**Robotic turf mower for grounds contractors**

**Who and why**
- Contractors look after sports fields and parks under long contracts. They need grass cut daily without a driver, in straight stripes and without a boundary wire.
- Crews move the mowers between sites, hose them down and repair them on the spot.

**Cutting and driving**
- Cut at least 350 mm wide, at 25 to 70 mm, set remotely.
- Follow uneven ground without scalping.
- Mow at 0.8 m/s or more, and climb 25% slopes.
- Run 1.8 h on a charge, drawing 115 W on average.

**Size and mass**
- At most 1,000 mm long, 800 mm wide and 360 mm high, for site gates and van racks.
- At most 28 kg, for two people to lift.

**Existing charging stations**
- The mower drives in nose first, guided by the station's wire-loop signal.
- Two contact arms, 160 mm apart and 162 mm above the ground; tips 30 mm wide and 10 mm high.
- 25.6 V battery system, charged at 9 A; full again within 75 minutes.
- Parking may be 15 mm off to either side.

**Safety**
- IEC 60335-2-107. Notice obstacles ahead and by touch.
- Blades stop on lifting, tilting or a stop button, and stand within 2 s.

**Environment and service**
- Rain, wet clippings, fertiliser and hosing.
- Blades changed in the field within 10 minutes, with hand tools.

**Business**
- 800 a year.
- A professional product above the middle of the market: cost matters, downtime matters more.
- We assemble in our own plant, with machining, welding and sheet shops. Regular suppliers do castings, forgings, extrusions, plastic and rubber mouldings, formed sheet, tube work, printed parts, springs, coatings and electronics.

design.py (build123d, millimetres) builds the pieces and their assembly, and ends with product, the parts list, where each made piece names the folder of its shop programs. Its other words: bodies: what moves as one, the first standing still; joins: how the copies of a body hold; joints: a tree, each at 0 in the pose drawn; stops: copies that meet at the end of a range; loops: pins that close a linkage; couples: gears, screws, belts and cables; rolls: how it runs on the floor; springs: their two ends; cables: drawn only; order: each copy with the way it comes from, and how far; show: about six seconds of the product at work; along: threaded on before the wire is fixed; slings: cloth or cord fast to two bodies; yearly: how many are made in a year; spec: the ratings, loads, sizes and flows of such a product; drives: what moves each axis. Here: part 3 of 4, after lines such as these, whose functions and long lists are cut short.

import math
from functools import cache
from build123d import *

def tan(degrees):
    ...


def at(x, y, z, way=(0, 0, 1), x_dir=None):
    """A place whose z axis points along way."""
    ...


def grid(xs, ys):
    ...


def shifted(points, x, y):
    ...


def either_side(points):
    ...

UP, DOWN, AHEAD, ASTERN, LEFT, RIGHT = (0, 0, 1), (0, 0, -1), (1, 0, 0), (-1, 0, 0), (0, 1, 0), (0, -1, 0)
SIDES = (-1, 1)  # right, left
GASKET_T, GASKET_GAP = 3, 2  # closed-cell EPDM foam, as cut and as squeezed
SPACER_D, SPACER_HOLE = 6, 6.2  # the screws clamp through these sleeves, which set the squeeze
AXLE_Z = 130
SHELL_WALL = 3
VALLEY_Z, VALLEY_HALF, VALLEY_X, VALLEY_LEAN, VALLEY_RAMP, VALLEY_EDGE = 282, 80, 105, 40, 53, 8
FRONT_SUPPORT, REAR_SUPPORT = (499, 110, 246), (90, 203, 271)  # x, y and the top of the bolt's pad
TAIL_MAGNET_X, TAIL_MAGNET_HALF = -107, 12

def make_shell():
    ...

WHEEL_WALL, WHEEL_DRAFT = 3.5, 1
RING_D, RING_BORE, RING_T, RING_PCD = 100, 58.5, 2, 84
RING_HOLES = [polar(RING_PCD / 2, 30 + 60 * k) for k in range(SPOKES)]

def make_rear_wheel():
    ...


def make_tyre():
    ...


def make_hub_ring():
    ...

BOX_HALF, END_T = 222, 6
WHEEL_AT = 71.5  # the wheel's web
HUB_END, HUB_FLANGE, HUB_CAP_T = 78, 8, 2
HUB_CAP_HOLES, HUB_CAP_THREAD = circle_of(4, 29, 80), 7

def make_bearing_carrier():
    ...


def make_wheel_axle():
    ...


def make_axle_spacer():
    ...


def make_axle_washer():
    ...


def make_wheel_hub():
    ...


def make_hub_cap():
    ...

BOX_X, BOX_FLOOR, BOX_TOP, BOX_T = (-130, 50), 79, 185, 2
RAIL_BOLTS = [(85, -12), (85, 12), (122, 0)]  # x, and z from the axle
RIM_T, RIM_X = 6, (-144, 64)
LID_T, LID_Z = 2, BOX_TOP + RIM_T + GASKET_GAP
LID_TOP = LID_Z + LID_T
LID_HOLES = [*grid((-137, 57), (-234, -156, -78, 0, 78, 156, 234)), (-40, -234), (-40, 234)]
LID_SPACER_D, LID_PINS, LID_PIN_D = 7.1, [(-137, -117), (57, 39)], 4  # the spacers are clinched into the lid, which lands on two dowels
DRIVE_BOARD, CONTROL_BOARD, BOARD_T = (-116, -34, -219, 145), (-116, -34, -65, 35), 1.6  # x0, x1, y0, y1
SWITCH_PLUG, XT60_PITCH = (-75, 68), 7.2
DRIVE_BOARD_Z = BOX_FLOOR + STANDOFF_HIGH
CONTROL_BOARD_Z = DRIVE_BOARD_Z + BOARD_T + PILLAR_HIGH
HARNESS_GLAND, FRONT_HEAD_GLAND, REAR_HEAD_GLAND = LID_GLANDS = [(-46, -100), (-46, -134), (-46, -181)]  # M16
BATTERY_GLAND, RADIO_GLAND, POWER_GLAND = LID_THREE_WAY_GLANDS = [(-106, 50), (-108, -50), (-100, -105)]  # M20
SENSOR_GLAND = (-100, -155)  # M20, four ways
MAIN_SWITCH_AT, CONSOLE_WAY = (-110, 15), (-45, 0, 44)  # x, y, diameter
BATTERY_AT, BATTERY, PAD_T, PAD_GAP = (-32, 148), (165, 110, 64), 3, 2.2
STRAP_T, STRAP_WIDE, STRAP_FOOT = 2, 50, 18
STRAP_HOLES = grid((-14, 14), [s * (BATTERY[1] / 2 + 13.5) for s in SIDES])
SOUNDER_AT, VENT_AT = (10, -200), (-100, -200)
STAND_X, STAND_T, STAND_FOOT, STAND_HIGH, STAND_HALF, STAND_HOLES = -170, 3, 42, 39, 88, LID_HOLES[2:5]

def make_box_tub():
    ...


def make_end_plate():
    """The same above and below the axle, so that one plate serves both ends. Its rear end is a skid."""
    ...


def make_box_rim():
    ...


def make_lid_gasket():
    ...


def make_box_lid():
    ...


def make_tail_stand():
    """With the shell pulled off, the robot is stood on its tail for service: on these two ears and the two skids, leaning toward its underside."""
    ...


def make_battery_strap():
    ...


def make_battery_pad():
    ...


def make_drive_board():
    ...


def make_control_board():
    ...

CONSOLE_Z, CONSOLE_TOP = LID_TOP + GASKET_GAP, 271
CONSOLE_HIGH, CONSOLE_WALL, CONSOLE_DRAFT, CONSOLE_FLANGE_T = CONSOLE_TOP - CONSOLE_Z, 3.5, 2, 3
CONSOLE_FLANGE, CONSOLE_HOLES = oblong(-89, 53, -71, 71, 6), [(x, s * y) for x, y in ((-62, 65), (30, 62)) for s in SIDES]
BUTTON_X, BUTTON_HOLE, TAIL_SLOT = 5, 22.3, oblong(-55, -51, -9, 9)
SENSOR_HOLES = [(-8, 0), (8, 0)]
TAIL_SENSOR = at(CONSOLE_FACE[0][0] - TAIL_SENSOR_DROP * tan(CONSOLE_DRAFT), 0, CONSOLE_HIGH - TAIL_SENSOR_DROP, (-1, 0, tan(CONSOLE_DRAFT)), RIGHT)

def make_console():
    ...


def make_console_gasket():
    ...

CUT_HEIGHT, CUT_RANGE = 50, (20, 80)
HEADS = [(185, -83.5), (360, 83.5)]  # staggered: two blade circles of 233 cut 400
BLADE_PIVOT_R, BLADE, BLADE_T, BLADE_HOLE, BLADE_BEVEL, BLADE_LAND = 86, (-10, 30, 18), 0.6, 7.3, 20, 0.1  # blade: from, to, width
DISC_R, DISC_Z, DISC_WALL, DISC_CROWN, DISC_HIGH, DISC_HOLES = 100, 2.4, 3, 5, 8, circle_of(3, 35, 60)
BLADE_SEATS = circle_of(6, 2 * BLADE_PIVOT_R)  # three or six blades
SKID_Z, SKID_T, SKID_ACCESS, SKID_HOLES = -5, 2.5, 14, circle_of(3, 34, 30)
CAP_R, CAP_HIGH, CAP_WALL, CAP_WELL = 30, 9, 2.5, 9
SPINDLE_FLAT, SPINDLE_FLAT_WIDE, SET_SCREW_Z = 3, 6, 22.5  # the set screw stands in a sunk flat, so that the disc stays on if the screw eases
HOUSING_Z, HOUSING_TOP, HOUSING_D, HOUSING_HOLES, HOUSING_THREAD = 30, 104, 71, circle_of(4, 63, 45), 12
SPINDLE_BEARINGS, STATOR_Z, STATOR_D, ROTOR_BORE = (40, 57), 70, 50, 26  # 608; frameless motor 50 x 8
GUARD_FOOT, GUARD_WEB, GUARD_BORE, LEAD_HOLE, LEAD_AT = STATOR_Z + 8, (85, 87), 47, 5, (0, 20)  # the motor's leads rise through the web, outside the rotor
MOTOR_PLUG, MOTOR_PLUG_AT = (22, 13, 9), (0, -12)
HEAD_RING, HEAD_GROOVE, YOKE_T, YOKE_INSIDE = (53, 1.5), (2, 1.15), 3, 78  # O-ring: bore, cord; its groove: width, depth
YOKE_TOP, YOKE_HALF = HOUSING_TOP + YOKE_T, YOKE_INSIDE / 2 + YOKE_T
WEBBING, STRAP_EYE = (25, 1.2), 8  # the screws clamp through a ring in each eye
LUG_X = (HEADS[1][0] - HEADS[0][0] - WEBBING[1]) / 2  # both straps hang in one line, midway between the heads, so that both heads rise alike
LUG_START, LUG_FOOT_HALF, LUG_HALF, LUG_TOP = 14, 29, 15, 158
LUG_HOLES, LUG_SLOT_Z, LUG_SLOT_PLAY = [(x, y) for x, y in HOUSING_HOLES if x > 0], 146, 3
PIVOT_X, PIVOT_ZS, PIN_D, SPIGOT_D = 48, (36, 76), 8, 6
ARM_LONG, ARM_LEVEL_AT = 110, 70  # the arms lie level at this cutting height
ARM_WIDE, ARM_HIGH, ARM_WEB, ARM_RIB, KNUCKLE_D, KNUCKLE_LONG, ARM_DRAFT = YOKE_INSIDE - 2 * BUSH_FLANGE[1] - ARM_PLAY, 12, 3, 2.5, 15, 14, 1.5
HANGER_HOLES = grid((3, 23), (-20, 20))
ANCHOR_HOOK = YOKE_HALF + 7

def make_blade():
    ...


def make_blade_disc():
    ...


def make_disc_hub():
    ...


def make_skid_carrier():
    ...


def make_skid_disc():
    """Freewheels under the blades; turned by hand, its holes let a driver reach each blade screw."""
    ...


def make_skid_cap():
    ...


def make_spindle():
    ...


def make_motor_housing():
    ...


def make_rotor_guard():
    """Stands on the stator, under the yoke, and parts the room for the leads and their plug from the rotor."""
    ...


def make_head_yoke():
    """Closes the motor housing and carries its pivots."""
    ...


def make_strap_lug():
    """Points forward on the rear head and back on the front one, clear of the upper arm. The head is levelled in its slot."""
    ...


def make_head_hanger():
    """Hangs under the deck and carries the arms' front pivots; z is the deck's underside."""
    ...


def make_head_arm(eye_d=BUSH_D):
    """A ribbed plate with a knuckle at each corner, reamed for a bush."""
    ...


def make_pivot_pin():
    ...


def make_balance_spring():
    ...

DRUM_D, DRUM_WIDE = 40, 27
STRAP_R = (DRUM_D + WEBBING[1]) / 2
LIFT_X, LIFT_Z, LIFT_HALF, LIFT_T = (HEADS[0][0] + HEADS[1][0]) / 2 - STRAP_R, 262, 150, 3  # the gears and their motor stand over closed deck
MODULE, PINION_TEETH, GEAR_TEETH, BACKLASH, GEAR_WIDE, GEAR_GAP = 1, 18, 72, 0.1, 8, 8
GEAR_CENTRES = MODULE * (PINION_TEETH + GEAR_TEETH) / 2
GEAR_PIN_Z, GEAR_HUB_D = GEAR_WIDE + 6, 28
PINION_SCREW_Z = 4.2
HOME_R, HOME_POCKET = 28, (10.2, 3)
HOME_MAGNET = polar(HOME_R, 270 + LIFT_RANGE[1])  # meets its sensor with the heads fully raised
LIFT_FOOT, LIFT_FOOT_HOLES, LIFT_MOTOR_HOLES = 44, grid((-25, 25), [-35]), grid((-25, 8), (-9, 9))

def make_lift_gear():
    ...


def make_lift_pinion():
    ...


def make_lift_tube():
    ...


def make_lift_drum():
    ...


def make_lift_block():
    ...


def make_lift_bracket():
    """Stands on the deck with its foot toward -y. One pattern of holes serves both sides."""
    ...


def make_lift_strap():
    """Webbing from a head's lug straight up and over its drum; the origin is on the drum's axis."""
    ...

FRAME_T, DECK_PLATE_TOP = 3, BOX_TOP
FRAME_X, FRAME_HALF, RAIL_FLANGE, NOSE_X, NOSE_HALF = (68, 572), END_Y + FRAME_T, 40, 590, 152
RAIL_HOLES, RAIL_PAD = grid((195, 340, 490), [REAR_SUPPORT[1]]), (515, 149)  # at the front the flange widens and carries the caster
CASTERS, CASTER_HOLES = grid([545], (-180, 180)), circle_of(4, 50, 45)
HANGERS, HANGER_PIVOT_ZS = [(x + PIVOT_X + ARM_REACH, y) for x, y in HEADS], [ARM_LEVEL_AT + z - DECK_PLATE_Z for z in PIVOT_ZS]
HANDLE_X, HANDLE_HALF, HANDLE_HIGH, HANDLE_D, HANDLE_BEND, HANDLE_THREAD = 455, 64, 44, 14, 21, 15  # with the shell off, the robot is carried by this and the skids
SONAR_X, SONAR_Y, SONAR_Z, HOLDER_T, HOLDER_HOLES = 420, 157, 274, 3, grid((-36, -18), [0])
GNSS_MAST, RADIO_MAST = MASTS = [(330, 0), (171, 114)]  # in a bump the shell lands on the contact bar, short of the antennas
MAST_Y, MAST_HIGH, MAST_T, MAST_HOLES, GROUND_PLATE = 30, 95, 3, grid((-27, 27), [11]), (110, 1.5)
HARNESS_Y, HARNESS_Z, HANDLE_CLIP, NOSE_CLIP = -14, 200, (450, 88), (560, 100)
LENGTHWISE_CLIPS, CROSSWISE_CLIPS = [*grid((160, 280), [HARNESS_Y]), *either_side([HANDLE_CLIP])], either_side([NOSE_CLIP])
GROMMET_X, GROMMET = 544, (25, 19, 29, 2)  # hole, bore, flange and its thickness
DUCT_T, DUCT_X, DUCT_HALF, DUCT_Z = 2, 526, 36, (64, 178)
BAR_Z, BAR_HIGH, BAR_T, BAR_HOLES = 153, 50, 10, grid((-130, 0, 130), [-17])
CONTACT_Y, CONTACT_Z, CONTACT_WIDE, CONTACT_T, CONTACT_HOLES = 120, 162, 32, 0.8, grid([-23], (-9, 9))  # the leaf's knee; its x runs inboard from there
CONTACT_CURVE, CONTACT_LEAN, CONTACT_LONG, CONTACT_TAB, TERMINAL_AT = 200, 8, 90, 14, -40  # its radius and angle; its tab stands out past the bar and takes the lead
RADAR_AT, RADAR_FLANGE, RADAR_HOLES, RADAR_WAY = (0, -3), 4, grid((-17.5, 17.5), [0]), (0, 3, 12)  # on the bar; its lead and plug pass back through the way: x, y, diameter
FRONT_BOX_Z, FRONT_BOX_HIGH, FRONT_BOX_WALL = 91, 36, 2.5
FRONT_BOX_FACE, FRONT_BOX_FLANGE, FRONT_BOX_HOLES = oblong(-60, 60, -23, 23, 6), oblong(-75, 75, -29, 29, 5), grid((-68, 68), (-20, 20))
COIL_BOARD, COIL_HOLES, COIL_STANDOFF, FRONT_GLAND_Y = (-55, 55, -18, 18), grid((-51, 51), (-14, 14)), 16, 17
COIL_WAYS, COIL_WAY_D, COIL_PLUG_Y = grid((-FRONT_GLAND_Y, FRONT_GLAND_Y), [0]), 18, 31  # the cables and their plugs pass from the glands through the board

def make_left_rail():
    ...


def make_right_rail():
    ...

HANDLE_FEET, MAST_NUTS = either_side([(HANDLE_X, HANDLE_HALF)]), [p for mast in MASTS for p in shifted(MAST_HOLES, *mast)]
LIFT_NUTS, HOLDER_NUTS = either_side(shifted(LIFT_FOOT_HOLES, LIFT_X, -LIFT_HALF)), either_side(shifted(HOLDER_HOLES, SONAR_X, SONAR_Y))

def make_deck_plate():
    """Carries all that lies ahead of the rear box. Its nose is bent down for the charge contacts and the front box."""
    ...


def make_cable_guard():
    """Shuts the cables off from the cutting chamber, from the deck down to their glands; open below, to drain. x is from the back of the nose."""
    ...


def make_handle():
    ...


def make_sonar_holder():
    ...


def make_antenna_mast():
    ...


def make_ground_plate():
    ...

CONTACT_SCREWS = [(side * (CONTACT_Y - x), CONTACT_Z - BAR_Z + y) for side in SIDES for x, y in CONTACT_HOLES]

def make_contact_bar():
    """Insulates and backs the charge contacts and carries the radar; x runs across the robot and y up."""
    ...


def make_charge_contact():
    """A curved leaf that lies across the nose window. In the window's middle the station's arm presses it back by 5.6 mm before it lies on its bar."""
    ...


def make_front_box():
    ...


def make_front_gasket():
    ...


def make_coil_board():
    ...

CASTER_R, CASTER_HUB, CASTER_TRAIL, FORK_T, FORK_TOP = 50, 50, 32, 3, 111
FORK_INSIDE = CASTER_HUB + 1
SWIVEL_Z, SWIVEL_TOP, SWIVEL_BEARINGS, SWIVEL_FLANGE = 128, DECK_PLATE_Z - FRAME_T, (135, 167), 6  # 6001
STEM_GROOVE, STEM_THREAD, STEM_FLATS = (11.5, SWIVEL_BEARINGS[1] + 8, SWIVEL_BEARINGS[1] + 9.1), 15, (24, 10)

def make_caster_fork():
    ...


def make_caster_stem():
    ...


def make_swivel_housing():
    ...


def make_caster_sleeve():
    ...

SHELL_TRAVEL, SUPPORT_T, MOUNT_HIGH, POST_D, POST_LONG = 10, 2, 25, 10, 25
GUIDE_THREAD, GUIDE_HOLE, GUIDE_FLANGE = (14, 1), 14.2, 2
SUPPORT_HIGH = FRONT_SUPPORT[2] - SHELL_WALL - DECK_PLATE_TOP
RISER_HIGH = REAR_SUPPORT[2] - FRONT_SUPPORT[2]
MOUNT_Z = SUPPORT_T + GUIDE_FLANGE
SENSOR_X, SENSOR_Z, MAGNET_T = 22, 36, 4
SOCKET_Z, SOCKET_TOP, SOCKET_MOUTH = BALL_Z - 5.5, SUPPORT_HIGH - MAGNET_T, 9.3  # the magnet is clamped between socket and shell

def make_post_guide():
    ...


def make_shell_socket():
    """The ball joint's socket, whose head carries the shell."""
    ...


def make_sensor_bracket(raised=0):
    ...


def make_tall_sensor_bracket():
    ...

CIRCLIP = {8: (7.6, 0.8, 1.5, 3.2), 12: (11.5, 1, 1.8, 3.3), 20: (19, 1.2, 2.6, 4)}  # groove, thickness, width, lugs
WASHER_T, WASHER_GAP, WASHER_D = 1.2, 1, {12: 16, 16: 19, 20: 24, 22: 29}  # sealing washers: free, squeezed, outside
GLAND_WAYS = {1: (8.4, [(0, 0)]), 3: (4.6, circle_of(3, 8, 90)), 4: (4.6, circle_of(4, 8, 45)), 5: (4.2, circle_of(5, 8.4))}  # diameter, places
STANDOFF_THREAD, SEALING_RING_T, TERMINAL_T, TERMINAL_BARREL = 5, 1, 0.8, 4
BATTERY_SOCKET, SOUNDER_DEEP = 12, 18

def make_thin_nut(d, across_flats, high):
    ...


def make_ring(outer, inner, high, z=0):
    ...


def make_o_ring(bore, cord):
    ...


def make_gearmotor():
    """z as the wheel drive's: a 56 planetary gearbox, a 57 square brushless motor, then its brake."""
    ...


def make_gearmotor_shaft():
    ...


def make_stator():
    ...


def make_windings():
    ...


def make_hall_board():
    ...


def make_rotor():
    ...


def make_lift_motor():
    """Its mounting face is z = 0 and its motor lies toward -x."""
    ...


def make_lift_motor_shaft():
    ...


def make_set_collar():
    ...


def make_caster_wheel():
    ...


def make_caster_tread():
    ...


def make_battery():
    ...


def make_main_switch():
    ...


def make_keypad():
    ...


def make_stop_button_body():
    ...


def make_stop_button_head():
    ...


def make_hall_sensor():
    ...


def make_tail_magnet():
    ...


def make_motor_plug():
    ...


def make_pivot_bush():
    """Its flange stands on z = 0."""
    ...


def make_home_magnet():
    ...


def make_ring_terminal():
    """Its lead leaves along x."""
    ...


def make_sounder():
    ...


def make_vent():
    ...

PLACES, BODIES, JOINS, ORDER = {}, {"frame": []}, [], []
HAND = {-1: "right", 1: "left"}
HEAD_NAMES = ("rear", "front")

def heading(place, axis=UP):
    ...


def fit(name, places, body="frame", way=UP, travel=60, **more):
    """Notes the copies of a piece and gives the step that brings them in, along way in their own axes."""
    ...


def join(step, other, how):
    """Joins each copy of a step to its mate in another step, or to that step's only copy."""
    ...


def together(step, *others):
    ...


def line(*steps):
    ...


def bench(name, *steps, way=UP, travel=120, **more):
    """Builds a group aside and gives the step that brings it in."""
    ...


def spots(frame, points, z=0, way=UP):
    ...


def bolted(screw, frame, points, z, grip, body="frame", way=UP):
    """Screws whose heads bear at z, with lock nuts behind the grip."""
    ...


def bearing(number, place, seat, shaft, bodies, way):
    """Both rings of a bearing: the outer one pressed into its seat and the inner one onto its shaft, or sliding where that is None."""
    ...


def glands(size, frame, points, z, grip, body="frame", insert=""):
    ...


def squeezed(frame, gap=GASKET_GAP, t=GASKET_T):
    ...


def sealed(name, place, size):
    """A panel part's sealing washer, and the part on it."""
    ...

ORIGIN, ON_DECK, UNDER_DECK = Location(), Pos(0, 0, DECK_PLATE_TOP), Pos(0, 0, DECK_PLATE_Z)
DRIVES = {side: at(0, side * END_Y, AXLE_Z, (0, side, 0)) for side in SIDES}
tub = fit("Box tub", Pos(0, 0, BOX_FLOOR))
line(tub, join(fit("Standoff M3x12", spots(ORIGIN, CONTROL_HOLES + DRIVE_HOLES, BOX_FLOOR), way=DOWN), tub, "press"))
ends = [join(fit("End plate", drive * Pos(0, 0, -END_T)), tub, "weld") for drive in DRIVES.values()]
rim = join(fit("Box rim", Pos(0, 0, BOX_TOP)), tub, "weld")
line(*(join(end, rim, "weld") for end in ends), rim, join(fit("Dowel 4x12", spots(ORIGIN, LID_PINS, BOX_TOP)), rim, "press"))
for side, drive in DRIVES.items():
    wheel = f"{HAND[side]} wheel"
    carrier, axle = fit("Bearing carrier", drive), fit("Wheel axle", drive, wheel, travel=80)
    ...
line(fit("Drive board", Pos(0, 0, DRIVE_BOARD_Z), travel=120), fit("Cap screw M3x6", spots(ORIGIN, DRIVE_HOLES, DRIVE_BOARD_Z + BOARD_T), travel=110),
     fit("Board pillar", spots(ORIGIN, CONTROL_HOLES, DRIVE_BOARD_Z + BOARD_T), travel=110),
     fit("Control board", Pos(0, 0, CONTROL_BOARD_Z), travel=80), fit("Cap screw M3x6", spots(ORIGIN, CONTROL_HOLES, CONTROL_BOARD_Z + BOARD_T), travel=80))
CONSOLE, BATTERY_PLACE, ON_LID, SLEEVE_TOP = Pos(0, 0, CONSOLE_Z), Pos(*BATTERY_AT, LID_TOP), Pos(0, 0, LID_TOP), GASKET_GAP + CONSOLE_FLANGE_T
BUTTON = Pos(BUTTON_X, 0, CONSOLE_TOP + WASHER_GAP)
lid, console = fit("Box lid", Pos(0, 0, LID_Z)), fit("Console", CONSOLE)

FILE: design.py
keypad = bench("console", console, join(fit("Keypad", Pos(0, 0, CONSOLE_TOP)), console, "glue"),
               fit("Hall sensor", CONSOLE * TAIL_SENSOR), fit("Sealing ring M3", spots(CONSOLE * TAIL_SENSOR, SENSOR_HOLES, -CONSOLE_WALL, DOWN), travel=20),
               *bolted("Cap screw M3x16", CONSOLE * TAIL_SENSOR, SENSOR_HOLES, -CONSOLE_WALL - SEALING_RING_T, SEALING_RING_T + CONSOLE_WALL + 6, way=DOWN),
               fit("Sealing washer M22", squeezed(BUTTON * Pos(0, 0, -WASHER_GAP), WASHER_GAP, WASHER_T)),
               together(fit("Stop button body", BUTTON), fit("Stop button head", BUTTON, "stop button")),
               fit("Panel nut M22", at(BUTTON_X, 0, CONSOLE_TOP - CONSOLE_WALL, DOWN), travel=90))
line(bench("lid", lid, join(fit("Lid spacer", spots(ORIGIN, LID_HOLES, BOX_TOP + RIM_T)), lid, "press"),
           join(fit("Clinch stud M4x15", spots(ON_LID, CONSOLE_HOLES, -LID_T), way=DOWN), lid, "press"),
           join(fit("Clinch stud M4x12", spots(BATTERY_PLACE, STRAP_HOLES, -LID_T), way=DOWN), lid, "press"),
           join(fit("Lid gasket", Pos(0, 0, LID_Z - GASKET_T), way=DOWN), lid, "glue"),
           *glands(16, ORIGIN, LID_GLANDS, LID_TOP, LID_T), *glands(20, ORIGIN, [SENSOR_GLAND], LID_TOP, LID_T), *glands(20, ORIGIN, LID_THREE_WAY_GLANDS, LID_TOP, LID_T, insert=" three-way"),
           *sealed("Sounder", ON_LID * Pos(*SOUNDER_AT), 22), fit("Panel nut M22", spots(ON_LID, [SOUNDER_AT], -LID_T, DOWN)),
           *sealed("Vent", ON_LID * Pos(*VENT_AT), 12), fit("Vent nut", spots(ON_LID, [VENT_AT], -LID_T, DOWN)),
           fit("Main switch", ON_LID * Pos(*MAIN_SWITCH_AT), way=DOWN), *sealed("Switch nut", ON_LID * Pos(*MAIN_SWITCH_AT), 12),
           fit("Console gasket", squeezed(ON_LID)), fit("Flange sleeve", spots(ON_LID, CONSOLE_HOLES)), keypad,
           fit("Large washer M4", spots(ON_LID, CONSOLE_HOLES, SLEEVE_TOP), travel=90), fit("Lock nut M4", spots(ON_LID, CONSOLE_HOLES, SLEEVE_TOP + 1), travel=90)),
     fit("Cap screw M4x10", spots(ON_LID, [p for p in LID_HOLES if p not in STAND_HOLES]), travel=90),
     fit("Tail stand", ON_LID, travel=90), fit("Cap screw M4x12", spots(ON_LID, STAND_HOLES, STAND_T), travel=90),
     join(fit("Battery pad", squeezed(BATTERY_PLACE, PAD_GAP, PAD_T)), lid, "glue"), fit("Battery", BATTERY_PLACE * Pos(0, 0, PAD_GAP)),
     fit("Battery strap", BATTERY_PLACE, travel=90), fit("Lock nut M4", spots(BATTERY_PLACE, STRAP_HOLES, STRAP_T), travel=90))

# The frame and its nose
for side, drive in DRIVES.items():
    line(fit(f"{HAND[side].title()} rail", UNDER_DECK, way=AHEAD, travel=90), *bolted("Cap screw M6x20", drive, RAIL_BOLTS, FRAME_T, FRAME_T + END_T))
BAR, FRONT_BOX = at(NOSE_X, 0, BAR_Z, AHEAD), at(NOSE_X, 0, FRONT_BOX_Z, AHEAD)
BEHIND_NOSE = FRONT_BOX * at(0, 0, -FRAME_T, DOWN)
CONTACTS = [at(NOSE_X + BAR_T, side * CONTACT_Y, CONTACT_Z, AHEAD, (0, -side, 0)) for side in SIDES]
TERMINAL_YS = [side * (CONTACT_Y - TERMINAL_AT) for side in SIDES]
TERMINALS = [at(NOSE_X + BAR_T, y, CONTACT_Z, ASTERN, UP) for y in TERMINAL_YS]
deck = fit("Deck plate", UNDER_DECK)
line(bench("deck", deck, join(fit("Clinch nut M5", spots(UNDER_DECK, LIFT_NUTS + HOLDER_NUTS + MAST_NUTS, 0, DOWN)), deck, "press"),
           join(fit("Standoff M3x16", spots(FRONT_BOX, COIL_HOLES, -FRAME_T), way=DOWN, travel=25), deck, "press"),
           *glands(16, BEHIND_NOSE, [(-FRONT_GLAND_Y, 0)], 0, FRAME_T), *glands(20, BEHIND_NOSE, [(FRONT_GLAND_Y, 0)], 0, FRAME_T, insert=" five-way"),
           fit("Coil board", FRONT_BOX * Pos(0, 0, COIL_STANDOFF - FRAME_T)), fit("Cap screw M3x6", spots(FRONT_BOX, COIL_HOLES, COIL_STANDOFF - FRAME_T + BOARD_T)),
           fit("Front gasket", squeezed(FRONT_BOX)), fit("Front box", FRONT_BOX * Pos(0, 0, GASKET_GAP)), fit("Flange sleeve", spots(FRONT_BOX, FRONT_BOX_HOLES)),
           fit("Contact bar", BAR), fit("Cap screw M5x12", spots(BAR, BAR_HOLES, -FRAME_T, DOWN), travel=20),
           fit("Charge contact", CONTACTS), fit("Button screw M4x8", spots(BAR, CONTACT_SCREWS, BAR_T + CONTACT_T)),
           fit("Radar", BAR * Pos(*RADAR_AT, BAR_T)), fit("Button screw M4x12", spots(BAR, shifted(RADAR_HOLES, *RADAR_AT), BAR_T + RADAR_FLANGE)),
           fit("Ring terminal", TERMINALS, travel=10), *bolted("Button screw M4x8", BAR, grid(TERMINAL_YS, [CONTACT_Z - BAR_Z]), BAR_T + CONTACT_T, CONTACT_T + TERMINAL_T),
           join(fit("Grommet", ON_DECK * Pos(GROMMET_X, 0), travel=20), deck, "snap"), fit("Cable guard", Pos(NOSE_X - FRAME_T, 0), way=ASTERN),
           fit("Large washer M4", spots(FRONT_BOX, FRONT_BOX_HOLES, SLEEVE_TOP)), *bolted("Cap screw M4x20", FRONT_BOX, FRONT_BOX_HOLES, SLEEVE_TOP + 1, SLEEVE_TOP + 1 + FRAME_T + DUCT_T),
           fit("Handle", ON_DECK * Pos(HANDLE_X, 0)), fit("Cap screw M6x16", spots(UNDER_DECK, HANDLE_FEET, 0, DOWN), travel=20),
           join(fit("Harness clip", spots(ON_DECK, LENGTHWISE_CLIPS) + [spot * Rot(0, 0, 90) for spot in spots(ON_DECK, CROSSWISE_CLIPS)]), deck, "snap"), travel=150),
     *bolted("Cap screw M6x16", ON_DECK, either_side(RAIL_HOLES), 0, 2 * FRAME_T))

# Shell supports
CORNERS = [f"{end} {HAND[side]}" for end in ("front", "rear") for side in SIDES]
SUPPORTS = [at(x, side * y, z - SHELL_WALL - SUPPORT_HIGH, UP, (0, -side, 0)) for x, y, z in (FRONT_SUPPORT, REAR_SUPPORT) for side in SIDES]
SHELL_SENSORS = [support * at(SENSOR_X, 0, SENSOR_Z, AHEAD) for support in SUPPORTS]
POST_STOPS = []
for corner, support, sensor in zip(CORNERS, SUPPORTS, SHELL_SENSORS):
    rear, post, mount = corner.startswith("rear"), f"{corner} post", f"{corner} mount"
    foot = support * Pos(0, 0, -RISER_HIGH * rear)
    under_post = foot * at(0, 0, MOUNT_Z - POST_LONG, DOWN)
    guide, washer = fit("Post guide", foot * Pos(0, 0, SUPPORT_T)), fit("Large washer M6", under_post, post)
    upper = [fit("Support riser", foot * Pos(0, 0, MOUNT_Z), post)] if rear else []
    upper.append(together(fit("Shell mount", support * Pos(0, 0, MOUNT_Z), post), fit("Mount plate", support * Pos(0, 0, MOUNT_Z), mount)))
    POST_STOPS.append([[step["put"][0], guide["put"][0]] for step in (upper[0], washer)])
    line(bench(f"{corner} sensor", fit("Tall sensor bracket" if rear else "Sensor bracket", foot), fit("Hall sensor", sensor),
               *bolted("Cap screw M3x16", sensor, SENSOR_HOLES, -SUPPORT_T, SUPPORT_T + 6, way=DOWN)),
         guide, fit("Guide nut", foot * at(0, 0, -FRAME_T * (1 + rear), DOWN), travel=15),
         bench(post, fit("Shell post", foot * Pos(0, 0, MOUNT_Z - POST_LONG), post), washer, fit("Button screw M6x10", under_post * Pos(0, 0, 1.6), post),
               path=[[0, 0, -16], [40 * v for v in heading(foot, AHEAD)], [0, 0, -180]]), *upper,
         together(fit("Ball stud", support * Pos(0, 0, MOUNT_Z + MOUNT_HIGH), mount), fit("Shell socket", support, "shell")))

# Casters
for side, (x, y) in zip(SIDES, CASTERS):
    swivel, wheel, place = f"{HAND[side]} swivel", f"{HAND[side]} caster", Pos(x, y, 0)
    axle = place * at(-CASTER_TRAIL, 0, CASTER_R, (0, side, 0))
    housing, stem = fit("Swivel housing", place), fit("Caster stem", place, swivel, DOWN, 90)
    rolling = bench(f"{wheel} wheel", together(*(fit(name, axle * Pos(0, 0, -CASTER_HUB / 2), wheel) for name in ("Caster wheel", "Caster tread"))),
                    fit("Caster sleeve", axle * Pos(0, 0, -FORK_INSIDE / 2), swivel), way=DOWN)
    lower, upper = (bearing(6001, place * Pos(0, 0, z), housing, None, ("frame", swivel), way) for z, way in zip(SWIVEL_BEARINGS, (DOWN, UP)))
    line(bench(swivel, housing, lower, stem, fit("Swivel spacer", place * Pos(0, 0, SWIVEL_BEARINGS[0] + 8), swivel), upper,
               join(fit("Circlip 12", place * Pos(0, 0, STEM_GROOVE[1]), swivel), stem, "snap"),
               fit("Caster fork", place, swivel, DOWN), fit("Button screw M8x16", place * at(0, 0, FORK_TOP - FORK_T, DOWN), swivel), rolling,
               fit("Hex bolt M8x70", axle * Pos(0, 0, FORK_INSIDE / 2 + FORK_T), swivel, travel=80),
               fit("Lock nut M8", axle * at(0, 0, -FORK_INSIDE / 2 - FORK_T, DOWN), swivel), way=DOWN),
         fit("Cap screw M5x12", spots(ON_DECK, shifted(CASTER_HOLES, x, y))))


def pivot(point, body):
    """A pivot pin, with the washer and the screw at its spigot."""
    place = at(*point, RIGHT)
    left = place * at(0, 0, -YOKE_HALF, DOWN)
    return fit("Pivot pin", place, body, travel=100), fit("Large washer M4", left, body, travel=15), fit("Button screw M4x12", left * Pos(0, 0, 1), body, travel=15)


# Cutting heads
ARM_PIVOTS, SPRINGS = [], []

for name, side, (x, y), (hanger_x, _) in zip(HEAD_NAMES, SIDES, HEADS, HANGERS):
    head, disc, skid, place = f"{name} head", f"{name} disc", f"{name} skid", Pos(x, y, CUT_HEIGHT)
    fixed = [Vector(hanger_x, y, ARM_LEVEL_AT + z) for z in PIVOT_ZS]
    moving = [Vector(x + PIVOT_X, y, CUT_HEIGHT + z) for z in PIVOT_ZS]
    ARM_PIVOTS.append((fixed, moving))
    housing, spindle, motor = fit("Motor housing", place, head), fit("Spindle", place, disc, travel=90), place * Pos(0, 0, STATOR_Z)
    yoke = bench(f"{name} yoke", fit("Head yoke", place, head), *glands(16, place, [(0, 0)], YOKE_TOP, YOKE_T, head))
    lug = place * Rot(0, 0, 90 + 90 * side)
    shaft = bench(f"{name} spindle", spindle, bearing(608, place * Pos(0, 0, SPINDLE_BEARINGS[1]), None, spindle, (head, disc), DOWN),
                  fit("Spindle spacer", place * Pos(0, 0, SPINDLE_BEARINGS[0] + 7), disc, DOWN))
    guard = fit("Rotor guard", place, head)
    motor_unit = bench(head, housing, bearing(608, place * Pos(0, 0, SPINDLE_BEARINGS[0]), housing, spindle, (head, disc), DOWN), shaft,
                       join(fit("Circlip 8", place * Pos(0, 0, SPINDLE_BEARINGS[0] - CIRCLIP[8][1]), disc, DOWN), spindle, "snap"),
                       join(fit("Spindle seal", place * Pos(0, 0, HOUSING_Z + 1), head, DOWN), housing, "press"), join(fit("Rotor", motor, disc), spindle, "glue"),
                       together(join(fit("Stator", motor, head), housing, "glue"), fit("Windings", motor, head), fit("Hall board", motor, head)),
                       guard, join(fit("Motor plug", place * Pos(*MOTOR_PLUG_AT, GUARD_WEB[1]), head), guard, "rests"),
                       fit("Head O-ring", place * Pos(0, 0, HOUSING_TOP - HEAD_GROOVE[1] / 2), head), yoke, fit("Strap lug", lug, head),
                       fit("Cap screw M4x12", spots(lug, [p for p in HOUSING_HOLES if p not in LUG_HOLES], YOKE_TOP), head),
                       fit("Cap screw M4x16", spots(lug, LUG_HOLES, YOKE_TOP + YOKE_T), head), way=ASTERN)
    hanger = fit("Head hanger", UNDER_DECK * Pos(hanger_x, y))
    linkage = [hanger, join(fit("Clinch nut M5", spots(UNDER_DECK, shifted(HANGER_HOLES, hanger_x, y), -YOKE_T, DOWN), travel=100), hanger, "press")]
    for which, start, end in zip(("lower", "upper"), fixed, moving):
        link = f"{name} {which} arm"
        arm = fit("Head arm", Plane(start, x_dir=end - start, z_dir=(end - start).cross(Vector(RIGHT))).location, link)
        bushes = [join(fit("Pivot bush", [at(*p, way) * Pos(0, 0, ARM_WIDE / 2) for p in (start, end)], link, travel=15), arm, "press") for way in (LEFT, RIGHT)]
        linkage += [bench(link, arm, *bushes, way=ASTERN), *pivot(start, "frame")]
    hooks = [p + Vector(RIGHT) * ANCHOR_HOOK for p in (fixed[1], moving[0])]
    lie = (hooks[1] - hooks[0]).normalized()
    hooks = [hooks[0] + lie * (PIN_D / 2), hooks[1] - lie * (PIN_D / 2)]
    spring = fit("Balance spring", Plane(hooks[0], x_dir=RIGHT, z_dir=lie).location, way=AHEAD, travel=30)
    SPRINGS.append({"copy": spring["put"][0], "from": ["frame", list(hooks[0])], "to": [head, list(hooks[1])]})
    line(bench(f"{name} linkage", *linkage, motor_unit, *(step for end in moving for step in pivot(end, head)), spring, way=DOWN, travel=200),
         fit("Cap screw M5x10", spots(ON_DECK, shifted(HANGER_HOLES, hanger_x, y))))

    plate, carrier, hub = fit("Blade disc", place, disc), fit("Skid carrier", place, skid), fit("Disc hub", place, disc)
    seats = [place * Rot(0, 0, 120 * k) * Pos(BLADE_PIVOT_R, 0) for k in range(3)]
    skid_hub = bench(f"{skid} bearing", carrier, bearing(608, place * Pos(0, 0, SKID_Z), carrier, hub, (skid, disc), DOWN), way=DOWN)
    cap_z = SKID_Z - SKID_T
    line(bench(disc, plate, join(fit("Blade insert", spots(place, BLADE_SEATS, DISC_Z + DISC_HIGH), disc), plate, "press"), hub,
               fit("Button screw M4x10", spots(place, DISC_HOLES, DISC_Z + DISC_CROWN, DOWN), disc),
               fit("Blade washer", [seat * at(0, 0, DISC_Z, DOWN) for seat in seats], disc),
               together(*(fit("Blade", seat, f"{name} blade {k + 1}", DOWN) for k, seat in enumerate(seats))),
               fit("Blade screw", [seat * at(0, 0, DISC_Z - 2.5, DOWN) for seat in seats], disc), skid_hub,
               fit("Large washer M4", place * at(0, 0, SKID_Z, DOWN), disc), fit("Cap screw M4x12", place * at(0, 0, SKID_Z - 1, DOWN), disc),
               fit("Skid disc", place * Pos(0, 0, cap_z), skid, DOWN), fit("Skid cap", place * at(0, 0, cap_z, DOWN), skid),
               fit("Button screw M4x12", spots(place, SKID_HOLES, cap_z - CAP_WALL, DOWN), skid), way=DOWN),
         fit("Set screw M5x8", place * at(SPINDLE_FLAT + 8, 0, SET_SCREW_Z, AHEAD), disc, travel=12))

# Cutting height
LIFT, PINION = at(LIFT_X, 0, LIFT_Z, LEFT), at(LIFT_X, -LIFT_HALF, LIFT_Z - GEAR_CENTRES, LEFT)
GEAR, COLLAR = LIFT * Pos(0, 0, GEAR_GAP - LIFT_HALF), LIFT * at(0, 0, LIFT_HALF - GEAR_GAP, DOWN)
HOME_SENSOR = at(LIFT_X - 5, -LIFT_HALF - LIFT_T, LIFT_Z + HOME_R, RIGHT, DOWN)
gear, tube = fit("Lift gear", GEAR, "lift", DOWN), fit("Lift tube", LIFT, "lift")
brackets = [fit("Lift bracket", at(LIFT_X, side * LIFT_HALF, DECK_PLATE_TOP, UP, (-side, 0, 0)), way=RIGHT) for side in SIDES]
blocks = [fit("Lift block", at(LIFT_X, side * LIFT_HALF, LIFT_Z, (0, -side, 0))) for side in SIDES]
cheeks = [bench("motor cheek", brackets[0], blocks[0], fit("Hall sensor", HOME_SENSOR), *bolted("Cap screw M3x16", HOME_SENSOR, SENSOR_HOLES, -LIFT_T, LIFT_T + 6, way=DOWN),
                together(fit("Lift motor", PINION * Pos(0, 0, -LIFT_T), way=DOWN), fit("Lift motor shaft", PINION * Pos(0, 0, -LIFT_T), "pinion")),
                fit("Cap screw M3x8", spots(PINION, LIFT_MOTOR_HOLES)), fit("Lift pinion", PINION, "pinion"),
                fit("Set screw M3x4", PINION * at(6.5, 0, PINION_SCREW_Z, AHEAD), "pinion"), way=RIGHT),
          bench("plain cheek", brackets[1], blocks[1], way=LEFT)]
line(bench("lift", tube, *(fit("Lift drum", LIFT * Pos(0, 0, y), "lift", (0, 0, side), 90) for side, (_, y) in zip(SIDES, HEADS)), gear,
           join(fit("Gear pin", GEAR * at(-GEAR_HUB_D / 2, 0, GEAR_PIN_Z, AHEAD), "lift"), tube, "press"),
           fit("Home magnet", GEAR * Pos(*HOME_MAGNET), "lift", DOWN), *bolted("Countersunk screw M3x12", GEAR, [HOME_MAGNET], 0.14, GEAR_WIDE - 0.14, "lift", DOWN),
           fit("Set collar", COLLAR, "lift", DOWN), join(fit("Gear pin", COLLAR * at(-GEAR_HUB_D / 2, 0, 6, AHEAD), "lift"), tube, "press"), *cheeks),
     fit("Cap screw M5x10", spots(ON_DECK, LIFT_NUTS, LIFT_T)))
for name, side, (x, y) in zip(HEAD_NAMES, SIDES, HEADS):
    drum, eye = at(LIFT_X - DRUM_D / 2 - WEBBING[1], y, LIFT_Z, ASTERN), at(x - side * (LUG_X + WEBBING[1]), y, CUT_HEIGHT + LUG_SLOT_Z, (-side, 0, 0))
    outer, inner = ([[way * 60, 0, 0], [0, 0, 150]] for way in (-side, side))
    line(fit("Lift strap", Pos(LIFT_X, y, LIFT_Z), in_place="wound"),
         fit("Eye ring", drum * Pos(0, 0, -WEBBING[1]), "lift", travel=10), fit("Large washer M5", drum, "lift", travel=10), fit("Button screw M5x20", drum * Pos(0, 0, 1), "lift", travel=25),
         fit("Eye ring", eye * Pos(0, 0, -WEBBING[1]), f"{name} head", path=outer),
         fit("Large washer M5", eye, f"{name} head", path=outer), fit("Button screw M5x12", eye * Pos(0, 0, 1), f"{name} head", path=outer),
         fit("Lock nut M5", eye * at(0, 0, -WEBBING[1] - YOKE_T, DOWN), f"{name} head", path=inner))

# Sonars and antennas
SONARS = [at(SONAR_X, side * SONAR_Y, SONAR_Z, AHEAD) for side in SIDES]
line(fit("Sonar holder", spots(ON_DECK, either_side([(SONAR_X, SONAR_Y)]))), fit("Cap screw M5x10", spots(ON_DECK, HOLDER_NUTS, HOLDER_T)),
     fit("Sonar", SONARS), fit("Sonar nut", [sonar * at(0, 0, -HOLDER_T, DOWN) for sonar in SONARS], travel=30))
ANTENNA_Z = DECK_PLATE_TOP + MAST_HIGH + GROUND_PLATE[1]
line(fit("Antenna mast", spots(ON_DECK, MASTS)), fit("Cap screw M5x10", spots(ON_DECK, MAST_NUTS, MAST_T)), fit("Ground plate", spots(ON_DECK, MASTS, MAST_HIGH)),
     fit("Antenna", Pos(*GNSS_MAST, ANTENNA_Z)), fit("Radio antenna", Pos(*RADIO_MAST, ANTENNA_Z)), fit("Antenna nut", spots(ON_DECK, MASTS, MAST_HIGH - MAST_T, DOWN), travel=20))

# Rear wheels and shell
for side, drive in DRIVES.items():
    body = f"{HAND[side]} wheel"
    wheel = fit("Rear wheel", drive * Pos(0, 0, WHEEL_AT), body)
    line(bench(body, wheel, join(fit("Tyre", drive * Pos(0, 0, WHEEL_AT), body, DOWN), wheel, "glue"), way=heading(drive)),
         fit("Hub ring", drive * Pos(0, 0, WHEEL_AT + WHEEL_WALL), body), fit("Button screw M5x12", spots(drive, RING_HOLES, WHEEL_AT + WHEEL_WALL + RING_T), body),
         fit("Hub cap", drive * Pos(0, 0, HUB_END), body), fit("Button screw M3x8", spots(drive, HUB_CAP_HOLES, HUB_END + HUB_CAP_T), body))
TAIL_MAGNET = Pos(TAIL_MAGNET_X, 0, VALLEY_Z)
line(fit("Ring magnet", [support * Pos(0, 0, SOCKET_TOP) for support in SUPPORTS], "shell"),
     bench("shell", fit("Shell", ORIGIN, "shell"), fit("Tail magnet", TAIL_MAGNET * Pos(0, 0, -SHELL_WALL - 6), "shell", DOWN),
           *bolted("Button screw M3x16", TAIL_MAGNET, either_side([(0, TAIL_MAGNET_HALF)]), 0, SHELL_WALL + 6, "shell"), travel=300),
     fit("Large washer M6", [support * Pos(0, 0, SUPPORT_HIGH + SHELL_WALL) for support in SUPPORTS], "shell"),
     fit("Button screw M6x16", [support * Pos(0, 0, SUPPORT_HIGH + SHELL_WALL + 1.6) for support in SUPPORTS], "shell"))


# ---------------------------------------------------------------- cables
def cable(d, *corners, finish="black rubber"):
    """A cable through corners (x, y, z) on the frame or (x, y, z, body), each rounded to three and a half diameters."""
    points, bodies = [Vector(c[:3]) for c in corners], [c[3] if len(c) > 3 else "frame" for c in corners]
    runs = [(b - a).normalized() for a, b in zip(points, points[1:])]
    through = [(bodies[0], points[0], runs[0])]
    for body, p, before, after in zip(bodies[1:], points[1:], runs, runs[1:]):
        leg = 3.5 * d * tan(before.get_angle(after) / 2)
        through += [(body, p - before * leg, before), (body, p + after * leg, after)] if leg > 0.5 else [(body, p, after)]
    through.append((bodies[-1], points[-1], runs[-1]))
    return {"d": d, "finish": finish, "through": [[body, [round(v, 2) for v in p], [round(v, 3) for v in way]] for body, p, way in through]}


def gland_ways(count, gland):
    return shifted(GLAND_WAYS[count][1], *gland)


def under_sensor(place, z=None):
    """Where a sensor's lead leaves it, or the point below that at height z."""
    x, y, own = (place * Pos(0, -5, 3)).position
    return x, y, z or own


def through_clip(clip, side, dy, dz):
    """The corners before and after a clip beside the handle."""
    x, y = clip
    return [(x + dx, side * y + dy, HARNESS_Z + dz) for dx in (-16, 18)]


def into_front_box(d, drop, way):
    """Down through the grommet at drop, behind the guard, and through a gland and the coil board."""
    x, y = GROMMET_X + drop[0], drop[1]
    return [(x, y, DECK_PLATE_TOP + 3 + 3.5 * d), (x, y, DUCT_Z[1] - 8), (NOSE_X - 32 - 3.5 * d, *way), (NOSE_X + COIL_STANDOFF, *way)]


PLUG_HIGH = 11  # of the sockets on the boards
DRIVE_PLUG_Z, CONTROL_PLUG_Z, OVER_LID = DRIVE_BOARD_Z + BOARD_T + PLUG_HIGH, CONTROL_BOARD_Z + BOARD_T + PLUG_HIGH, 248
WHEEL_PLUGS, LIFT_PLUG, RIBBON_PLUGS = [(-46, -80), (-46, 115)], (-105, -107), ((-75, -54), (-75, -58))
BATTERY_PLUG, GAUGE_PLUG, CHARGE_PLUG = (-106, 56), (-106, 41), (-48, 90)
HARNESS_PLUG, SENSOR_PLUG, KEYPAD_PLUG, STOP_PLUG, SOUNDER_PLUG = (-51, -58), (-98, -58), (-53, -3), (-41, 5), (-53, 23)
ANTENNA_PLUG, CELL_PLUG, WIFI_PLUG = (-109, -22), (-108, 20.5), (-69, 7)
lift_way, plus_way, minus_way = gland_ways(3, POWER_GLAND)
gnss_way, cell_way, wifi_way = gland_ways(3, RADIO_GLAND)
battery_pins, switch_pins = (shifted(grid([0], (XT60_PITCH / 2, -XT60_PITCH / 2)), *plug) for plug in (BATTERY_PLUG, SWITCH_PLUG))
battery_face, lift_motor_y, antenna_stud = BATTERY_AT[1] - BATTERY[1] / 2 - BATTERY_SOCKET, -LIFT_HALF - LIFT_T - 12.5, ANTENNA_Z - 16
CABLES = [
    *(cable(4, (way[0], battery_face, z), (*way, z), (*way, 172), (*pin, 135), (*pin, DRIVE_PLUG_Z), finish=finish)
      for way, pin, finish in zip(gland_ways(3, BATTERY_GLAND), (*battery_pins, GAUGE_PLUG), ("red rubber", "black rubber", "grey plastic")) for z in [OVER_LID + BATTERY_GLAND[1] - way[1]]),
    *(cable(4, (x, MAIN_SWITCH_AT[1], LID_Z - 20), (x, MAIN_SWITCH_AT[1], 158), (*pin, 152), (*pin, DRIVE_PLUG_Z), finish="red rubber")
      for x, pin in zip((MAIN_SWITCH_AT[0] - 7, MAIN_SWITCH_AT[0] + 7), switch_pins)),
    *(cable(d, (-28.5, y + dy, AXLE_Z), (x - 2, y + dy, AXLE_Z), (x - 2, y + dy, DRIVE_PLUG_Z)) for x, y in WHEEL_PLUGS for d, dy in ((5.5, -3), (4, 3))),
    cable(1, (*RIBBON_PLUGS[0], DRIVE_PLUG_Z), (*RIBBON_PLUGS[0], 112), (RIBBON_PLUGS[0][0], -72, 112), (RIBBON_PLUGS[0][0], -72, 154), (*RIBBON_PLUGS[1], 154), (*RIBBON_PLUGS[1], CONTROL_PLUG_Z), finish="grey plastic"),
    cable(1, (*KEYPAD_PLUG, CONSOLE_TOP), (*KEYPAD_PLUG, CONTROL_PLUG_Z), finish="grey plastic"),
    cable(3, (BUTTON_X, 0, BUTTON.position.Z - 40), (BUTTON_X, 0, 214), (*STOP_PLUG, 208), (*STOP_PLUG, CONTROL_PLUG_Z)),
    cable(3, (*SOUNDER_AT, LID_TOP + WASHER_GAP - SOUNDER_DEEP), (*SOUNDER_AT, 166), (-20, -170, 166), (-20, SOUNDER_PLUG[1], 166), (*SOUNDER_PLUG, 166), (*SOUNDER_PLUG, CONTROL_PLUG_Z)),
    cable(7, (*REAR_HEAD_GLAND, DRIVE_PLUG_Z), (*REAR_HEAD_GLAND, OVER_LID), (20, REAR_HEAD_GLAND[1], OVER_LID), (90, -140, 215),
          (*HEADS[0], 265, "rear head"), (*HEADS[0], CUT_HEIGHT + HOUSING_TOP - 7, "rear head")),
    cable(7, (*FRONT_HEAD_GLAND, DRIVE_PLUG_Z), (*FRONT_HEAD_GLAND, OVER_LID), (55, FRONT_HEAD_GLAND[1], OVER_LID), (125, HARNESS_Y + 4, HARNESS_Z + 5), (190, HARNESS_Y + 4, HARNESS_Z + 5),
          (270, 48, 200), (*HEADS[1], 265, "front head"), (*HEADS[1], CUT_HEIGHT + HOUSING_TOP - 7, "front head")),
    *(cable(2, *((x + u, y + v, CUT_HEIGHT + z, f"{name} head") for u, v, z in ((*LEAD_AT, GUARD_FOOT + 4), (*LEAD_AT, GUARD_WEB[1] + 7), (0, MOTOR_PLUG_AT[1] + MOTOR_PLUG[1] / 2, GUARD_WEB[1] + 7))))
      for name, (x, y) in zip(HEAD_NAMES, HEADS)),
    cable(7, (*HARNESS_PLUG, CONTROL_PLUG_Z + 3), (*HARNESS_GLAND, 158), (*HARNESS_GLAND, OVER_LID), (60, HARNESS_GLAND[1], OVER_LID), (120, HARNESS_Y - 4, HARNESS_Z),
          (350, HARNESS_Y - 4, HARNESS_Z), *through_clip(HANDLE_CLIP, -1, 3, 3), *into_front_box(7, (-4.5, 0), (-FRONT_GLAND_Y, FRONT_BOX_Z))),
    *(cable(4, (CHARGE_PLUG[0] - 2.5 * side, CHARGE_PLUG[1], DRIVE_PLUG_Z), (CHARGE_PLUG[0] - 2.5 * side, CHARGE_PLUG[1], 124), (*way, 124), (*way, OVER_LID + 12), (-60, -88 + 2 * side, OVER_LID + 12),
            (65, -88 + 2 * side, OVER_LID), (125, HARNESS_Y + 3 + 2 * side, HARNESS_Z - 4), (355, HARNESS_Y + 3 + 2 * side, HARNESS_Z - 4), *through_clip(HANDLE_CLIP, -1, 2 + 2 * side, -4),
            (520, -45 + 5 * side, HARNESS_Z - 6), *[(NOSE_CLIP[0] + 6, -25, HARNESS_Z - 6)] * (side > 0), (NOSE_CLIP[0], side * (NOSE_CLIP[1] - 25), HARNESS_Z - 2), (NOSE_CLIP[0], side * (NOSE_CLIP[1] + 25), HARNESS_Z - 2),
            *(tuple((terminal * Pos(x, 0, z)).position) for x, z in ((36, 22), (18.5, TERMINAL_BARREL / 2), (11.8, TERMINAL_BARREL / 2))), finish=finish)
      for side, way, terminal, finish in zip(SIDES, (minus_way, plus_way), TERMINALS, ("black rubber", "red rubber"))),
    cable(4, (*LIFT_PLUG, DRIVE_PLUG_Z), (*LIFT_PLUG, 112), (*lift_way, 150), (*lift_way, OVER_LID - 6), (-60, -120, OVER_LID - 6), (60, -155, OVER_LID - 10), (140, lift_motor_y, LIFT_Z - GEAR_CENTRES),
          (LIFT_X - 65.5, lift_motor_y, LIFT_Z - GEAR_CENTRES)),
    cable(4, (*ANTENNA_PLUG, CONTROL_PLUG_Z), (*ANTENNA_PLUG, 160), (*gnss_way, 168), (*gnss_way, OVER_LID + 4), (-70, -78, OVER_LID + 4), (70, -78, OVER_LID + 4), (125, HARNESS_Y - 3, HARNESS_Z + 7),
          (GNSS_MAST[0], HARNESS_Y - 3, HARNESS_Z + 7), (*GNSS_MAST, 240), (*GNSS_MAST, antenna_stud)),
    *(cable(3, (*plug, CONTROL_BOARD_Z + BOARD_T + high), (*plug, 152), (*way, 162), (*way, z), (-75, -78, z), (64, -78, z), (90, 40, z - 8), (RADIO_MAST[0] + dx, RADIO_MAST[1], z - 8), (RADIO_MAST[0] + dx, RADIO_MAST[1], antenna_stud))
      for plug, high, way, z, dx in ((CELL_PLUG, 2, cell_way, OVER_LID - 6, -2), (WIFI_PLUG, 4, wifi_way, OVER_LID - 11, 2))),
]
sensor_runs = [[(-100, -200, 240), (-30, -206, 230), (55, -165, 222), under_sensor(SHELL_SENSORS[2], 222), under_sensor(SHELL_SENSORS[2])],
               [(-70, -120, 236), (60, -110, 222), (66, 150, 222), under_sensor(SHELL_SENSORS[3], 222), under_sensor(SHELL_SENSORS[3])],
               [(-124, -120, 236), (-124, -25, 228), under_sensor(CONSOLE * TAIL_SENSOR, 228), under_sensor(CONSOLE * TAIL_SENSOR)],
               [(-60, -158, 268), (120, -LIFT_HALF - LIFT_T - 3, 275), (200, -LIFT_HALF - LIFT_T - 3, LIFT_Z + HOME_R), under_sensor(HOME_SENSOR)]]
for k, (way, run) in enumerate(zip(gland_ways(4, SENSOR_GLAND), sensor_runs)):
    plug = (SENSOR_PLUG[0] + 4 * k - 6, SENSOR_PLUG[1])
    CABLES.append(cable(4, (*plug, CONTROL_PLUG_Z), (*plug, 162), (-88 + 4 * k, -105, 162), (*way, 166), (*way, 240 + 4 * k), *run))
front_ways = gland_ways(5, (FRONT_GLAND_Y, FRONT_BOX_Z))
radar_z = BAR_Z + RADAR_WAY[1]
CABLES.append(cable(4, (NOSE_X + BAR_T, 0, radar_z), (572, 0, radar_z), (550, 25, 138), (542, *front_ways[0]), (NOSE_X + COIL_STANDOFF, *front_ways[0])))
for side, sensor, ways in zip(SIDES, SHELL_SENSORS, (front_ways[2:4], front_ways[1::3])):
    CABLES += [cable(4, (SONAR_X - 28, side * SONAR_Y, SONAR_Z), (SONAR_X - 50, side * SONAR_Y, SONAR_Z), (SONAR_X - 50, side * 135, 222), *through_clip(HANDLE_CLIP, side, 4 * side, 1),
                     (510, side * 42, HARNESS_Z + 2), *into_front_box(4, (1.5, side * 5.5), ways[1])),
               cable(4, under_sensor(sensor), under_sensor(sensor, HARNESS_Z), *into_front_box(4, (6, side * 2.2), ways[0])),
               cable(1.3, *((NOSE_X + COIL_STANDOFF + out, side * y, FRONT_BOX_Z) for out, y in ((0, FRONT_GLAND_Y), (13, FRONT_GLAND_Y), (13, COIL_PLUG_Y), (6, COIL_PLUG_Y))))]  # their cores, side by side, to the socket
for name, (_, y) in zip(HEAD_NAMES, HEADS):
    CABLES.append(cable(WEBBING[1], (LIFT_X + STRAP_R, y, LIFT_Z, "lift"), (LIFT_X + STRAP_R, y, CUT_HEIGHT + LUG_TOP, f"{name} head"), finish="green fabric"))


if __name__ == "__main__":
    assembly = Compound(children=[
        *[place * make_shell() for place in PLACES["Shell"]],  # Shell
        *[place * make_rear_wheel() for place in PLACES["Rear wheel"]],  # Rear wheel
        *[place * make_tyre() for place in PLACES["Tyre"]],  # Tyre
        *[place * make_hub_ring() for place in PLACES["Hub ring"]],  # Hub ring
        *[place * make_hub_cap() for place in PLACES["Hub cap"]],  # Hub cap
        *[place * make_bearing_carrier() for place in PLACES["Bearing carrier"]],  # Bearing carrier
        *[place * make_wheel_axle() for place in PLACES["Wheel axle"]],  # Wheel axle
        *[place * make_axle_spacer() for place in PLACES["Axle spacer"]],  # Axle spacer
        *[place * make_axle_washer() for place in PLACES["Axle washer"]],  # Axle washer
        *[place * make_wheel_hub() for place in PLACES["Wheel hub"]],  # Wheel hub
        *[place * make_box_tub() for place in PLACES["Box tub"]],  # Box tub
        *[place * make_end_plate() for place in PLACES["End plate"]],  # End plate
        *[place * make_box_rim() for place in PLACES["Box rim"]],  # Box rim
        *[place * make_lid_gasket() for place in PLACES["Lid gasket"]],  # Lid gasket
        *[place * make_box_lid() for place in PLACES["Box lid"]],  # Box lid
        *[place * make_battery_strap() for place in PLACES["Battery strap"]],  # Battery strap
        *[place * make_battery_pad() for place in PLACES["Battery pad"]],  # Battery pad
        *[place * make_drive_board() for place in PLACES["Drive board"]],  # Drive board
        *[place * make_control_board() for place in PLACES["Control board"]],  # Control board
        *[place * make_coil_board() for place in PLACES["Coil board"]],  # Coil board
        *[place * make_console() for place in PLACES["Console"]],  # Console
        *[place * make_console_gasket() for place in PLACES["Console gasket"]],  # Console gasket
        *[place * make_blade() for place in PLACES["Blade"]],  # Blade
        *[place * make_blade_disc() for place in PLACES["Blade disc"]],  # Blade disc
        *[place * make_disc_hub() for place in PLACES["Disc hub"]],  # Disc hub
        *[place * make_skid_carrier() for place in PLACES["Skid carrier"]],  # Skid carrier
        *[place * make_skid_disc() for place in PLACES["Skid disc"]],  # Skid disc
        *[place * make_skid_cap() for place in PLACES["Skid cap"]],  # Skid cap
        *[place * make_spindle() for place in PLACES["Spindle"]],  # Spindle
        *[place * make_motor_housing() for place in PLACES["Motor housing"]],  # Motor housing
        *[place * make_rotor_guard() for place in PLACES["Rotor guard"]],  # Rotor guard
        *[place * make_strap_lug() for place in PLACES["Strap lug"]],  # Strap lug
        *[place * make_tail_stand() for place in PLACES["Tail stand"]],  # Tail stand
        *[place * make_post_guide() for place in PLACES["Post guide"]],  # Post guide
        *[place * make_tall_sensor_bracket() for place in PLACES["Tall sensor bracket"]],  # Tall sensor bracket
        *[place * make_head_yoke() for place in PLACES["Head yoke"]],  # Head yoke
        *[place * make_head_hanger() for place in PLACES["Head hanger"]],  # Head hanger
        *[place * make_head_arm() for place in PLACES["Head arm"]],  # Head arm
        *[place * make_pivot_pin() for place in PLACES["Pivot pin"]],  # Pivot pin
        *[place * make_balance_spring() for place in PLACES["Balance spring"]],  # Balance spring
        *[place * make_lift_gear() for place in PLACES["Lift gear"]],  # Lift gear
        *[place * make_lift_pinion() for place in PLACES["Lift pinion"]],  # Lift pinion
        *[place * make_lift_tube() for place in PLACES["Lift tube"]],  # Lift tube
        *[place * make_lift_drum() for place in PLACES["Lift drum"]],  # Lift drum
        *[place * make_lift_block() for place in PLACES["Lift block"]],  # Lift block
        *[place * make_lift_bracket() for place in PLACES["Lift bracket"]],  # Lift bracket
        *[place * make_left_rail() for place in PLACES["Left rail"]],  # Left rail
        *[place * make_right_rail() for place in PLACES["Right rail"]],  # Right rail
        *[place * make_deck_plate() for place in PLACES["Deck plate"]],  # Deck plate
        *[place * make_cable_guard() for place in PLACES["Cable guard"]],  # Cable guard
        *[place * make_handle() for place in PLACES["Handle"]],  # Handle
        *[place * make_sonar_holder() for place in PLACES["Sonar holder"]],  # Sonar holder
        *[place * make_antenna_mast() for place in PLACES["Antenna mast"]],  # Antenna mast
        *[place * make_ground_plate() for place in PLACES["Ground plate"]],  # Ground plate
        *[place * make_contact_bar() for place in PLACES["Contact bar"]],  # Contact bar
        *[place * make_charge_contact() for place in PLACES["Charge contact"]],  # Charge contact
        *[place * make_front_box() for place in PLACES["Front box"]],  # Front box
        *[place * make_front_gasket() for place in PLACES["Front gasket"]],  # Front gasket
        *[place * make_caster_fork() for place in PLACES["Caster fork"]],  # Caster fork
        *[place * make_caster_stem() for place in PLACES["Caster stem"]],  # Caster stem
        *[place * make_swivel_housing() for place in PLACES["Swivel housing"]],  # Swivel housing
        *[place * make_caster_sleeve() for place in PLACES["Caster sleeve"]],  # Caster sleeve
        *[place * make_shell_socket() for place in PLACES["Shell socket"]],  # Shell socket
        *[place * make_sensor_bracket() for place in PLACES["Sensor bracket"]],  # Sensor bracket
        *[place * make_gearmotor() for place in PLACES["Gearmotor"]],  # Gearmotor
        *[place * make_gearmotor_shaft() for place in PLACES["Gearmotor shaft"]],  # Gearmotor shaft
        *[place * make_stator() for place in PLACES["Stator"]],  # Stator
        *[place * make_windings() for place in PLACES["Windings"]],  # Windings
        *[place * make_hall_board() for place in PLACES["Hall board"]],  # Hall board
        *[place * make_rotor() for place in PLACES["Rotor"]],  # Rotor
        *[place * make_motor_plug() for place in PLACES["Motor plug"]],  # Motor plug
        *[place * make_ring(11, 8.1, SPINDLE_BEARINGS[1] - SPINDLE_BEARINGS[0] - 7) for place in PLACES["Spindle spacer"]],  # Spindle spacer
        *[place * make_ring(15, 12.1, SWIVEL_BEARINGS[1] - SWIVEL_BEARINGS[0] - 8) for place in PLACES["Swivel spacer"]],  # Swivel spacer
        *[place * make_pivot_bush() for place in PLACES["Pivot bush"]],  # Pivot bush
        *[place * make_lift_motor() for place in PLACES["Lift motor"]],  # Lift motor
        *[place * make_lift_motor_shaft() for place in PLACES["Lift motor shaft"]],  # Lift motor shaft
        *[place * make_lift_strap() for place in PLACES["Lift strap"]],  # Lift strap
        *[place * make_set_collar() for place in PLACES["Set collar"]],  # Set collar
        *[place * make_caster_wheel() for place in PLACES["Caster wheel"]],  # Caster wheel
        *[place * make_caster_tread() for place in PLACES["Caster tread"]],  # Caster tread

        *[place * make_battery() for place in PLACES["Battery"]],  # Battery
        *[place * make_main_switch() for place in PLACES["Main switch"]],  # Main switch
        *[place * make_thin_nut(12, 15, 3) for place in PLACES["Switch nut"]],  # Switch nut
        *[place * make_keypad() for place in PLACES["Keypad"]],  # Keypad
        *[place * make_stop_button_body() for place in PLACES["Stop button body"]],  # Stop button body
        *[place * make_stop_button_head() for place in PLACES["Stop button head"]],  # Stop button head
        *[place * make_thin_nut(22, 27, 4) for place in PLACES["Panel nut M22"]],  # Panel nut M22
        *[place * make_sounder() for place in PLACES["Sounder"]],  # Sounder
        *[place * make_vent() for place in PLACES["Vent"]],  # Vent
        *[place * make_thin_nut(12, 17, 5) for place in PLACES["Vent nut"]],  # Vent nut
        *[place * make_hall_sensor() for place in PLACES["Hall sensor"]],  # Hall sensor
        *[place * make_tail_magnet() for place in PLACES["Tail magnet"]],  # Tail magnet
        *[place * make_ring(20, 6.4, MAGNET_T) for place in PLACES["Ring magnet"]],  # Ring magnet
        *[place * make_home_magnet() for place in PLACES["Home magnet"]],  # Home magnet
        *[place * make_ring_terminal() for place in PLACES["Ring terminal"]],  # Ring terminal
        *[place * make_ring(STRAP_EYE, 5.2, WEBBING[1]) for place in PLACES["Eye ring"]],  # Eye ring
        *[place * make_ring(LID_SPACER_D, 4.2, GASKET_GAP + LID_T) for place in PLACES["Lid spacer"]],  # Lid spacer
        *[place * make_ring(SPACER_D, 4.2, SLEEVE_TOP) for place in PLACES["Flange sleeve"]],  # Flange sleeve
        *[place * make_ring(10, 6.2, SEALING_RING_T) for place in PLACES["Sealing ring M6"]],  # Sealing ring M6
        *[place * make_ring(6, 3.05, SEALING_RING_T) for place in PLACES["Sealing ring M3"]],  # Sealing ring M3
        *[place * make_ring(POST_D, 6, POST_LONG) for place in PLACES["Shell post"]],  # Shell post
        *[place * make_thin_nut(GUIDE_THREAD[0], 17, 3) for place in PLACES["Guide nut"]],  # Guide nut
        *[place * make_o_ring(*HEAD_RING) for place in PLACES["Head O-ring"]],  # Head O-ring
